Hello,

We sell hand tools to farmers and small woodlot owners, and they keep asking for log skidding tongs: tongs that bite both sides of a log near its end, so that a tractor or quad can drag it out on a chain. Chokers have to be threaded under the log, which is slow in mud and snow. We expect to sell 5,000 a year.

They should grip logs from 120 to 600 mm across, and tighten by themselves as the tractor pulls. On a 600 mm log the points must sit at least 150 mm behind the sawn end, or green wood splits out. The heaviest log, 600 mm by 4 m, drags over soil with about 7 kN. Nothing should stay bent after half as much again. The tongs are for dragging only, never for lifting.

One person carries them all day, so keep them under 7 kg. Closed, they must lie in a quad's rack of 900 by 400 mm. The customer's 3/8 in chain ends in a slip hook with a 25 mm throat, which needs a clear opening of 50 mm to go in. They live outdoors, from -30 to 50 °C, in mud and rain. The joints must stay free, and the tongs must be easy to spot in brush.

Our works is a small drop forge. We can pay for four new sets of dies, and we have no butt welder. The tongs should cost us no more than €45 to make.

Regards,
Purchasing, forestry tools

## Design

## What the log does to the tongs

The worst case is the 600 mm log at 7 kN. Each point takes half the drag, 3.5 kN backwards. The log also pushes the points apart, and that force depends on the layout. Small logs load the tongs less, but they set how far the points must close. Frost rules out a brittle steel, and mud rules out close fits.

## Two arms that the pull closes

Two arms cross on one pivot, with hooked points at the long ends and the pull on the short tails. The harder the log drags, the harder the points press. A screw clamp would also hold, but someone would have to tighten it on every log.

I put the points 475 mm from the pivot. For a 600 mm log the arms then open 73° from nearly shut. With the links lying slack, the ring meets a tail at 84°. A 400 mm arm would need about 92°. A 600 mm arm would make the closed tongs about 925 mm long, too long for the rack.

A straight arm would meet the log's corner almost at the point, so the arms bow outwards. On the 600 mm log, with the points sunk 30 mm, the bow leaves room for about 175 mm of log ahead of the points. A deeper bow would reach further back, but it would add bending and width.

The hook turns through 101°. On a 600 mm log the points stand nearly square to the pull, leaning 5.5° towards the pivot. On a 120 mm log they lean about 37°. They never lean away, so drag draws them in.

## Tails, links and ring

The link pins sit 110 mm from the pivot. On the largest log each tail stands 46.5° from the line of pull, so the pins are 160 mm apart. The distance from pin hole to ring centre is about 107 mm, which puts the links 48.4° off the pull. Each carries 3.5 / cos 48.4° = 5.3 kN.

With 140 mm tails the same links would lie 72° off the pull and carry 11 kN. With 80 mm tails the pins would close to 26 mm apart, and the 28 mm ears of the links would foul each other.

The tail's closing moment is about 576 N·m, and the drag adds 3.5 kN x 300 mm = 1,050 N·m. Divided by the 368 mm from pivot to points along the pull, that presses each point into the log with 4.4 kN.

## The bow decides the steel

Drag and squeeze add up to 5.6 kN at the point. The deepest part of the bow lies 162 mm off that force, so it bends with about 910 N·m. A 23 mm round bar has a section modulus of 1,195 mm³, which gives 760 MPa, or nearly 780 MPa with the tension.

Tempered C45, at about 650 MPa yield, would need a bar of about 28 mm to keep the margin of 1.5, and the tongs would pass 7 kg. I choose 42CrMo4, quenched and tempered to about 45 HRC, with a yield of about 1,300 MPa.

## One forging for both arms

With four sets of dies and a tight cost, I can't have a left and a right arm. Each arm ends in a flat half as thick as the bar, 11.5 mm, with its lap face on the bar's mid-plane. Turn one arm over and the flats lap, the bars lie in one plane and the points face each other. A sloping step ends each lap face, and the other arm stops against it when the tongs shut.

The parting runs through the bar's middle, so the round bar leaves both dies freely and the flat needs only 7° of draft on its edges. The billet is bent hot to the bow before it goes into the dies. A warning is stamped into the outside of the tail while the trimmed forging is still hot. That takes a plain marking stamp, not a fifth set of dies. Both holes are drilled in a jig before hardening, and the point is touched up on a wheel.

## A pivot that can't unscrew

A turned shoulder bolt with a locknut would cost more and could work loose. A stock 16 mm round-head rivet is cheaper. The squeeze and the sideways pull of the link load it with 4.4 + 3.9 = 8.3 kN, or 41 MPa over its 201 mm². The holes are 17 mm, and a shim at riveting leaves 0.5 mm of end play. The price is that a worn pivot has to be ground out.

## Links that reach two levels

The tails lie one above the other but pull on one ring, so the links must lean. Each link is a U-shaped shackle of 13 mm stock, with a 16 mm pin in a 19 mm hole. That lets it lean about 13°. The gap between the ears is 29 mm at the hole, against a tail of 11.5 mm, so mud has room too.

The shackle is forged in C45, lying flat, with ears crowned so that they leave the dies. Both ears are drilled in line and one is tapped M16. The screw pin is forged in 42CrMo4 with a tab and an eye, so that a spike can tighten it. It seats on a collar and ends flush with the far ear. The tail turns on the pin and could unscrew it, so it gets permanent thread lock. Changing a shackle then takes heat.

At 1.5 times the load a shackle's crown bends with 1.5 x 2.64 kN x 21.5 mm = 85 N·m, or about 390 MPa. Untreated C45 yields at about 340 MPa, so the shackle must be quenched and tempered, which isn't specified yet.

## The ring

The ring has an 82 mm bore and 16 mm stock. A shackle crown takes 13 mm of the bore and leaves 69 mm for the hook. The usual ring is coiled from bar and butt welded, which this works can't do, so it is forged whole in C45, then quenched and tempered. That is the fourth set of dies, after arm, shackle and pin.

## Putting it together

1. Lay one arm down, lay the second on it turned over, and set the rivet hot. Work the joint free as it cools.
2. Powder coat the pair after riveting, since the hot rivet would burn the coat. Everything is bright red, to be seen in brush.
3. Drop each shackle over the ring's bar, ears first, and swing it level.
4. Slide both shackles over the tails, and screw in the pins with thread lock.

## Check against the brief

- **Logs of 120 to 600 mm:** met in reach only. The points travel from 37 to 668 mm apart, but the hold on the smallest log is still open, as told below.
- **150 mm behind the end:** met, with about 175 mm on the largest log.
- **Tightens by itself:** met while the chain pulls. Nothing holds the tongs shut when it goes slack.
- **No set at 1.5 times 7 kN:** missed by the untreated shackle, and to be tested for the rest. The bow reaches about 1,170 MPa, or 1,220 MPa inside its curve, against 1,300 MPa, but the step beside the flat is a notch that I haven't worked out. That notch, the shackle's tight curve and the ring need their sums before release.
- **Under 7 kg:** met, at about 6.2 kg.
- **Rack of 900 by 400 mm:** met. Closed, with the links drawn out, the tongs measure about 800 by 325 mm.
- **Chain hook:** met. The 16 mm stock enters the 25 mm throat, and 69 mm is clear for the hook with the links together, or about 57 mm with them spread on the largest log.
- **Frost, and joints free in mud and rain:** to be tested. Hard steel in a highly stressed bow is the risk at -30 °C. The coat wears off in the link joints and hardly reaches inside the riveted pivot, so the test must include rust.
- **Easy to spot:** met by the red coat.
- **Four sets of dies, no butt weld:** met.
- **€45:** not costed. The shared arm forging and the stock rivet serve it, but all pieces, heat treatment and coating must be priced for 5,000 a year before release.

The weak spot in use is the small log. At full pull a 120 mm log is squeezed with less than 1 kN a side, so it hangs mostly on the lean of the points. Its own drag is small, but if it snags on a stump it may tear free. The taut chain would then throw the tongs towards the driver. Before release the tongs must show in a drag trial that they hold 120 mm logs.

The driver must also know to stop pulling at once when a log snags, and to free it before driving on. So each tail says, between the rivet and the link pin: IF LOG SNAGS, STOP AT ONCE, FREE IT FIRST. The letters are about 5 mm high and 0.6 mm deep, since mud and bark would scrape off a label. One arm is the other turned over, so the warning can be read whichever side of the tongs is up. It doesn't make the small log hold any better. Nor does it forbid lifting: that mark isn't in the model yet and must be added.

design.py (build123d, millimetres) builds the pieces and their assembly, and ends with product, the parts list, where each made piece names the folder of its shop programs. Its other words: bodies: what moves as one, the first standing still; joins: how the copies of a body hold; joints: a tree, each at 0 in the pose drawn; holds_by: the pair that keeps a setting, or hand, or load; stops: copies that meet at the end of a range; loops: pins that close a linkage; order: each copy with the way it comes from, and how far; show: about six seconds of the product at work; stands: false if it is held, hung or bolted down; mounted: what a wall, door or bench holds; slack: loose by nature, but captive; carries: the load of its use; yearly: how many are made in a year; spec: the ratings, loads, sizes and flows of such a product; turn: leaves its place by turning.

FILE: design.py
"""Log skidding tongs, 25 in: two forged arms on a rivet, two screw-pin shackles and a pull ring."""
from math import radians, tan

from build123d import *


DRAFT = 7  # of the forging dies

# Arm: pivot at the origin, tail along +X, lap face on Z = 0
BAR_D = 23
FLAT_W = 43
FLAT_T = BAR_D / 2  # a half lap, so that both points lie in one plane
FLAT_EDGE_R = 2
FLAT_AHEAD = 20  # the flat keeps its full width so far ahead of the pivot
TAIL_L = 130
CLIP_L, CLIP_W = 3, 12  # clipped corners of the tail
TAIL_CORNER_R = 3
PIVOT_HOLE_D = 17
PIN_AT = 110
PIN_HOLE_D = 19  # wide, so that the shackles can lean toward one ring
HOLE_CHAMFER = 0.5
WARNING = ("IF LOG SNAGS", "STOP AT ONCE", "FREE IT FIRST")  # stamped between the two holes, clear of rivet head and shackle
LETTER_SIZE, LETTER_DEPTH, LINE_PITCH = 7, 0.6, 9  # capitals about 5 high
REVERSE_R, REVERSE_A = 330, 23.5  # reverse bend next to the flat
SHOULDER = [(0, FLAT_W, FLAT_EDGE_R), (2.5, 40.5, 3), (5, 34, 5), (7.5, 25.5, 9.5)]  # degrees along that bend, width, edge radius
NECK_A = 9.5  # from here on the bar is round
BOW = [(80, 420, 14), (0, 175, 50.5), (59, 25, 101)]  # straight, then radius and angle of a bend; the last is the hook
POINT_SHANK = 13
POINT_L = 37
TIP_D = 1.5
STEP_AT, STEP_SKEW, STEP_SLOPE, STEP_R = 55, 45, 50, 4  # the step that ends the lap face and stops the other arm

# Rivet: solid, round head. Set hot, it swells in the holes and is worked free as it cools; drawn at its stock size
RIVET_D = 16
RIVET_HEAD_D, RIVET_HEAD_H = 28, 9.6
END_PLAY = 0.5  # set on a shim at riveting, whatever the forged thickness
GRIP = 2 * FLAT_T + END_PLAY

# Shackle: pin along Z, crown toward +X, threaded ear on top
STOCK_D = 13
JAW = 30  # between the legs
CROWN_AT = 71
LEG_Z = (JAW + STOCK_D) / 2
EAR_D, EAR_T, EAR_CROWN, EAR_R = 28, 22, 14, 5  # across, thickness on the axis, slope of the faces, edge radius
EAR_Z = LEG_Z + 2  # the ears are 18 thick at the hole, for one diameter of thread
EAR_BLEND = 4
PIN_D, PITCH = 16, 2  # M16
EAR_HOLE_D = 16.5
MOUTH_D = 18  # countersink of the threaded ear
SEAT_D, SEAT_Z = 28, EAR_Z + 7  # spot face for the collar

# Screw pin: collar's face on Z = 0, thread at the top. It turns in the tail, so it goes in with permanent thread lock
PIN_L = 63
THREAD_L = 20
PIN_CHAMFER = 1.3
COLLAR_D, COLLAR_T, COLLAR_CONE, COLLAR_R = 22, 5, 3, 2
TAB_D, TAB_T, TAB_R, TAB_AT = 22, 7, 2, 17
TAB_NECK, TAB_BLEND = 16, 4
EYE_D = 9

# Ring: takes the slip hook of a 3/8 in chain. Forged whole, with no butt weld
RING_BORE, RING_STOCK = 82, 16
RING_R = (RING_BORE + RING_STOCK) / 2

LAP_Z = 56.5
TAIL_A = 10  # of each tail to the line of pull
SHUT_A, OPEN_A = -1, 84  # 37 to 668 mm between the points
SHACKLE_LEAN = 13
TAB_TURN = -50
LOWER_SWING, LOWER_FLOAT = 10.5, 6.5  # turn about the pin, shift along it
UPPER_SWING, UPPER_FLOAT = -6, -5
RING_AT, RING_DIP, RING_ROLL = (187.5, -23, LAP_Z - 8.5), 16, -8
SLIDE_CENTRE = (195, -28.5, LAP_Z)


def bar_line():
    """Centre line of the bar, from the flat to the base of the point."""
    with BuildLine() as line:
        last = JernArc((-FLAT_AHEAD, 0), (-1, 0), REVERSE_R, REVERSE_A)
        for straight, radius, angle in BOW:
            if straight:
                last = PolarLine(last @ 1, straight, direction=last % 1)
            last = JernArc(last @ 1, last % 1, radius, -angle)
        PolarLine(last @ 1, POINT_SHANK, direction=last % 1)
    return line.wire()


def across(line, distance):
    """The plane square to a centre line, with its Y up."""
    way = line % (distance / line.length)
    return Plane(line @ (distance / line.length), x_dir=Vector(0, 0, 1).cross(way), z_dir=way)


def shoulder_section(width, radius):
    """A drafted flat with rounded edges above the lap plane, a round belly below it."""
    with BuildSketch() as section:
        Trapezoid(width, FLAT_T, 90 - DRAFT, align=(Align.CENTER, Align.MIN))
        fillet(section.vertices().group_by(Axis.Y)[-1], radius)
        with BuildLine():
            belly = ThreePointArc((-width / 2, 0), (0, -BAR_D / 2), (width / 2, 0))
            Line(belly @ 1, belly @ 0)
        make_face()
    return section.face()


def neck_section():
    """The round bar, in six arcs that match the edges of the shoulder."""
    corners = (0, DRAFT, 85, 95, 180 - DRAFT, 180, 360)
    return Face(Wire(Edge.make_circle(BAR_D / 2, start_angle=a, end_angle=b) for a, b in zip(corners, corners[1:])))


def make_arm(as_forged=False):
    line, neck = bar_line(), REVERSE_R * radians(NECK_A)
    with BuildPart() as arm:
        # flat tail
        with BuildSketch():
            side = [(-2 * FLAT_AHEAD, FLAT_W / 2), (TAIL_L - CLIP_L, FLAT_W / 2), (TAIL_L, FLAT_W / 2 - CLIP_W)]
            Polygon(*[(x, -y) for x, y in side], *side[::-1], align=None)
        extrude(amount=FLAT_T, taper=DRAFT)
        fillet(arm.edges().group_by(Axis.Z)[1].sort_by(Axis.X)[2:], TAIL_CORNER_R)
        fillet(arm.edges().group_by(Axis.Z)[-1].sort_by(Axis.X)[1:], FLAT_EDGE_R)
        split(bisect_by=Plane.YZ.offset(-FLAT_AHEAD))
        # shoulder, from the flat to the round bar
        sections = [across(line, REVERSE_R * radians(a)) * shoulder_section(w, r) for a, w, r in SHOULDER]
        loft([*sections, across(line, neck) * neck_section()])
        # lap face and its step
        with BuildSketch(Location((-STEP_AT, 0, 0), STEP_SKEW) * Plane.XZ.location) as lap:
            Polygon((0, 0), (-BAR_D / tan(radians(STEP_SLOPE)), -BAR_D), (TAIL_L, -BAR_D), (TAIL_L, 0), align=None)
            fillet(lap.vertices().sort_by_distance((0, 0, 0))[0], STEP_R)
        extrude(amount=TAIL_L, both=True, mode=Mode.SUBTRACT)
        # bow and hook
        with BuildSketch(across(line, neck)):
            Circle(BAR_D / 2)
        sweep(path=line.trim(neck / line.length, 1))
        # point
        with Locations(across(line, line.length)):
            Cone(BAR_D / 2, TIP_D / 2, POINT_L, align=(Align.CENTER, Align.CENTER, Align.MIN))
        # holes for the rivet and the shackle pin
        if not as_forged:
            for x, d in ((0, PIVOT_HOLE_D), (PIN_AT, PIN_HOLE_D)):
                with Locations((x, 0, FLAT_T), Location((x, 0, 0), (180, 0, 0))):
                    CounterSinkHole(d / 2, d / 2 + HOLE_CHAMFER, FLAT_T, counter_sink_angle=90)
            # warning, stamped into the outside of the tail
            with BuildSketch(Plane.XY.offset(FLAT_T - LETTER_DEPTH)):
                for row, words in enumerate(WARNING):
                    with Locations((PIN_AT / 2, (1 - row) * LINE_PITCH)):
                        Text(words, LETTER_SIZE, font_style=FontStyle.BOLD)
            extrude(amount=FLAT_T, mode=Mode.SUBTRACT)
    return arm.part


def make_shackle(as_forged=False):
    with BuildPart() as shackle:
        # legs and crown
        with BuildLine(Plane.XZ):
            crown = CenterArc((CROWN_AT - LEG_Z, 0), LEG_Z, 90, -180)
            Line((0, LEG_Z), crown @ 0)
            Line(crown @ 1, (0, -LEG_Z))
        with BuildSketch(Plane.YZ), Locations((0, LEG_Z)):
            Circle(STOCK_D / 2)
        sweep()
        # ears, crowned so that they leave the die
        with BuildSketch(Plane.XZ) as ears:
            with Locations((0, EAR_Z), (0, -EAR_Z)):
                Trapezoid(EAR_T, EAR_D / 2, 90 - EAR_CROWN, rotation=-90, align=(Align.CENTER, Align.MIN))
            fillet(ears.vertices().group_by(Axis.X)[-1], EAR_R)
        revolve(axis=Axis.Z)
        fillet(shackle.edges().filter_by(GeomType.BSPLINE), EAR_BLEND)
        if not as_forged:
            # threaded ear
            with Locations((0, 0, PIN_L - SEAT_Z)):
                CounterSinkHole(PIN_D / 2, MOUTH_D / 2, JAW, counter_sink_angle=90)
            # plain ear with the collar's seat
            with Locations(Plane.XY.offset(-SEAT_Z).reverse()):
                Hole(EAR_HOLE_D / 2, JAW)
                Cylinder(SEAT_D / 2, EAR_T, align=(Align.CENTER, Align.CENTER, Align.MIN), mode=Mode.SUBTRACT)
    return shackle.part


def make_pin(as_forged=False):
    with BuildPart() as pin:
        # shank and collar
        with BuildSketch(Plane.XZ) as profile:
            r = PIN_D / 2
            Polygon((0, -COLLAR_T - COLLAR_CONE), (COLLAR_D / 2, -COLLAR_T), (COLLAR_D / 2, 0), (r, 0),
                    (r, PIN_L - PIN_CHAMFER), (r - PIN_CHAMFER, PIN_L), (0, PIN_L), align=None)
            fillet(profile.vertices().group_by(Axis.X)[-1].sort_by(Axis.Y)[0], COLLAR_R)
        revolve(axis=Axis.Z)
        # tab, with an eye for a spike
        with BuildPart() as tab:
            with BuildSketch(Plane.XZ) as outline:
                with Locations((0, -TAB_AT)):
                    Circle(TAB_D / 2)
                    Rectangle(TAB_NECK, TAB_AT - COLLAR_T / 2, align=(Align.CENTER, Align.MIN))
                fillet(outline.vertices().group_by(Axis.Y)[-2], TAB_BLEND)
            extrude(amount=TAB_T / 2, taper=DRAFT, both=True)
            fillet(tab.faces().filter_by(Plane.XZ).edges(), TAB_R)
        if not as_forged:
            with Locations(Plane.XZ.shift_origin((0, 0, -TAB_AT))):
                Hole(EYE_D / 2)
    return pin.part


def make_ring():
    with BuildPart() as ring:
        Torus(RING_R, RING_STOCK / 2)
    return ring.part


def make_rivet():
    with BuildPart() as rivet:
        with BuildSketch(Plane.XZ):
            with BuildLine():
                dome = TangentArc((0, RIVET_HEAD_H), (RIVET_HEAD_D / 2, 0), tangent=(1, 0))
                Polyline(dome @ 1, (RIVET_D / 2, 0), (RIVET_D / 2, -GRIP / 2), (0, -GRIP / 2), dome @ 0)
            make_face()
        revolve(axis=Axis.Z)
        mirror(about=Plane.XY.offset(-GRIP / 2))  # the rear head
    return rivet.part


lower_arm = Pos(0, 0, LAP_Z) * Rot(0, 0, -TAIL_A) * Rot(180, 0, 0)
upper_arm = Pos(0, 0, LAP_Z) * Rot(0, 0, TAIL_A)
lower_hole, upper_hole = ((arm * Pos(PIN_AT, 0, FLAT_T / 2)).position for arm in (lower_arm, upper_arm))
lower_shackle = Pos(lower_hole) * Rot(0, 0, LOWER_SWING) * Rot(-SHACKLE_LEAN, 0, 0) * Pos(0, 0, LOWER_FLOAT)
upper_shackle = Pos(upper_hole) * Rot(0, 0, UPPER_SWING) * Rot(-SHACKLE_LEAN, 0, 0) * Pos(0, 0, UPPER_FLOAT)
pin_seat = Pos(0, 0, -SEAT_Z) * Rot(0, 0, TAB_TURN)

if __name__ == "__main__":
    arm, shackle, pin = make_arm(), make_shackle(), make_pin()
    assembly = Compound(children=[
        lower_arm * arm,  # Arm-1
        upper_arm * arm,  # Arm-2
        Pos(0, 0, LAP_Z + GRIP / 2) * make_rivet(),  # Rivet-1
        lower_shackle * shackle,  # Shackle-1
        upper_shackle * shackle,  # Shackle-2
        lower_shackle * pin_seat * pin,  # Shackle pin, thread lock-1
        upper_shackle * pin_seat * pin,  # Shackle pin, thread lock-2
        Pos(RING_AT) * Rot(0, RING_DIP, 0) * Rot(RING_ROLL, 0, 0) * make_ring(),  # Ring-1
    ])

RED = "#dc0f0a paint"
UP = [0, 0, 1]
PULL = 7000  # N, the drag of a green log 600 across and 4 m long
lower, upper = Plane(lower_shackle), Plane(upper_shackle)
product = {
    "name": "Log skidding tongs",
    "yearly": 5000,
    "pieces": {
        "Arm": {"folder": "arm", "material": "alloy steel 42CrMo4", "finish": RED},
        "Shackle": {"folder": "shackle", "material": "steel C45", "finish": RED,
                    "threads": [{"male": False, "d": PIN_D, "pitch": PITCH, "from": [0, 0, JAW / 2], "to": [0, 0, PIN_L - SEAT_Z]}]},
        "Shackle pin, thread lock": {"folder": "shackle_pin", "material": "alloy steel 42CrMo4", "finish": RED,
                                     "threads": [{"male": True, "d": PIN_D, "pitch": PITCH, "from": [0, 0, PIN_L - THREAD_L], "to": [0, 0, PIN_L]}]},
        "Ring": {"folder": "ring", "material": "steel C45", "finish": RED},
        "Rivet": {"bought": f"RIVET {RIVET_D}x{GRIP}", "finish": RED},
    },
    "bodies": {
        "rivet": ["Rivet-1"],
        "lower arm": ["Arm-1"],
        "upper arm": ["Arm-2"],
        "lower shackle": ["Shackle-1", "Shackle pin, thread lock-1"],
        "ring and upper shackle": ["Ring-1", "Shackle-2", "Shackle pin, thread lock-2"],
    },
    "joins": [["Ring-1", "Shackle-2", "linked"]],
    "joints": [
        # Both arms turn on the rivet: swing turns the whole tongs about it, open spreads one arm from the other.
        {"name": "swing", "type": "hinge", "on": "rivet", "moves": "lower arm", "at": [0, 0, LAP_Z], "axis": UP, "holds_by": "load"},
        {"name": "open", "type": "hinge", "on": "lower arm", "moves": "upper arm", "at": [0, 0, LAP_Z], "axis": UP, "range": [SHUT_A, OPEN_A], "holds_by": "load"},
        {"name": "lower pin", "type": "hinge", "on": "lower arm", "moves": "lower shackle", "at": lower_hole, "axis": UP, "slack": True},
        {"name": "ring", "type": "hinge", "on": "lower shackle", "moves": "ring and upper shackle", "at": SLIDE_CENTRE, "axis": UP, "slack": True},
    ],
    # Shut, each arm meets the other's step. Open, the ring meets a tail: at OPEN_A with the links lying as they do here,
    # and at about 110 degrees, too wide to grip, if they are drawn taut
    "stops": [{"joint": "open", "at": SHUT_A, "between": ["Arm-1", "Arm-2"]}, {"joint": "open", "at": OPEN_A, "between": ["Arm-2", "Ring-1"]}],
    # The upper pin closes the chain of arm, shackle, ring, shackle and arm: a pull on the ring shuts the points.
    # It is as slack in its hole as the lower pin
    "loops": [{"between": ["ring and upper shackle", "upper arm"], "at": upper_hole, "axis": UP}],
    "order": [
        {"put": ["Arm-1"]},
        {"put": ["Arm-2"], "from": UP, "travel": 40},
        {"put": ["Rivet-1"], "from": UP, "travel": 50},  # goes in hot with one head; the pair is coated after it is set
        {"group": "links", "steps": [  # each shackle is dropped over the ring's bar, ears first, and swung level
            {"put": ["Ring-1"]},
            {"put": ["Shackle-2"], "turn": {"at": upper.from_local_coords((50, 0, 0)), "axis": upper.y_dir + upper.x_dir / 2, "angle": -90}, "from": upper.z_dir + upper.y_dir / 5, "travel": 100},
            {"put": ["Shackle-1"], "turn": {"at": lower.from_local_coords((35, 0, 0)), "axis": lower.y_dir, "angle": -90}, "from": lower.z_dir - lower.y_dir / 5, "travel": 100},
        ]},
        {"put": ["@links"], "from": [1, 0, 0], "travel": 60},
        {"put": ["Shackle pin, thread lock-1"], "from": -lower.z_dir, "travel": 70},
        {"put": ["Shackle pin, thread lock-2"], "from": -upper.z_dir, "travel": 70},
    ],
    "show": [{"move": {"open": 80, "swing": -40}, "seconds": 2.5}, {"move": {"open": 45, "swing": -22.5}, "seconds": 1.5}, {"move": {"open": 0, "swing": 0}, "seconds": 2}],
    "stands": False,
    "mounted": ["Ring-1"],  # it hangs on the towing chain and is fixed to nothing
    "carries": [{"on": ["Arm-1", "Arm-2"], "newtons": PULL, "way": [-1, 0, 0]}],
    "spec": {"grams": 5760, "use": "outdoor", "celsius": [-30, 50],
             "loads": [{"on": name, "newtons": PULL / 2, "way": [-1, 0, 0], "at": (place * Pos(bar_line() @ 1)).position}
                       for name, place in (("Arm-1", lower_arm), ("Arm-2", upper_arm))]},
}
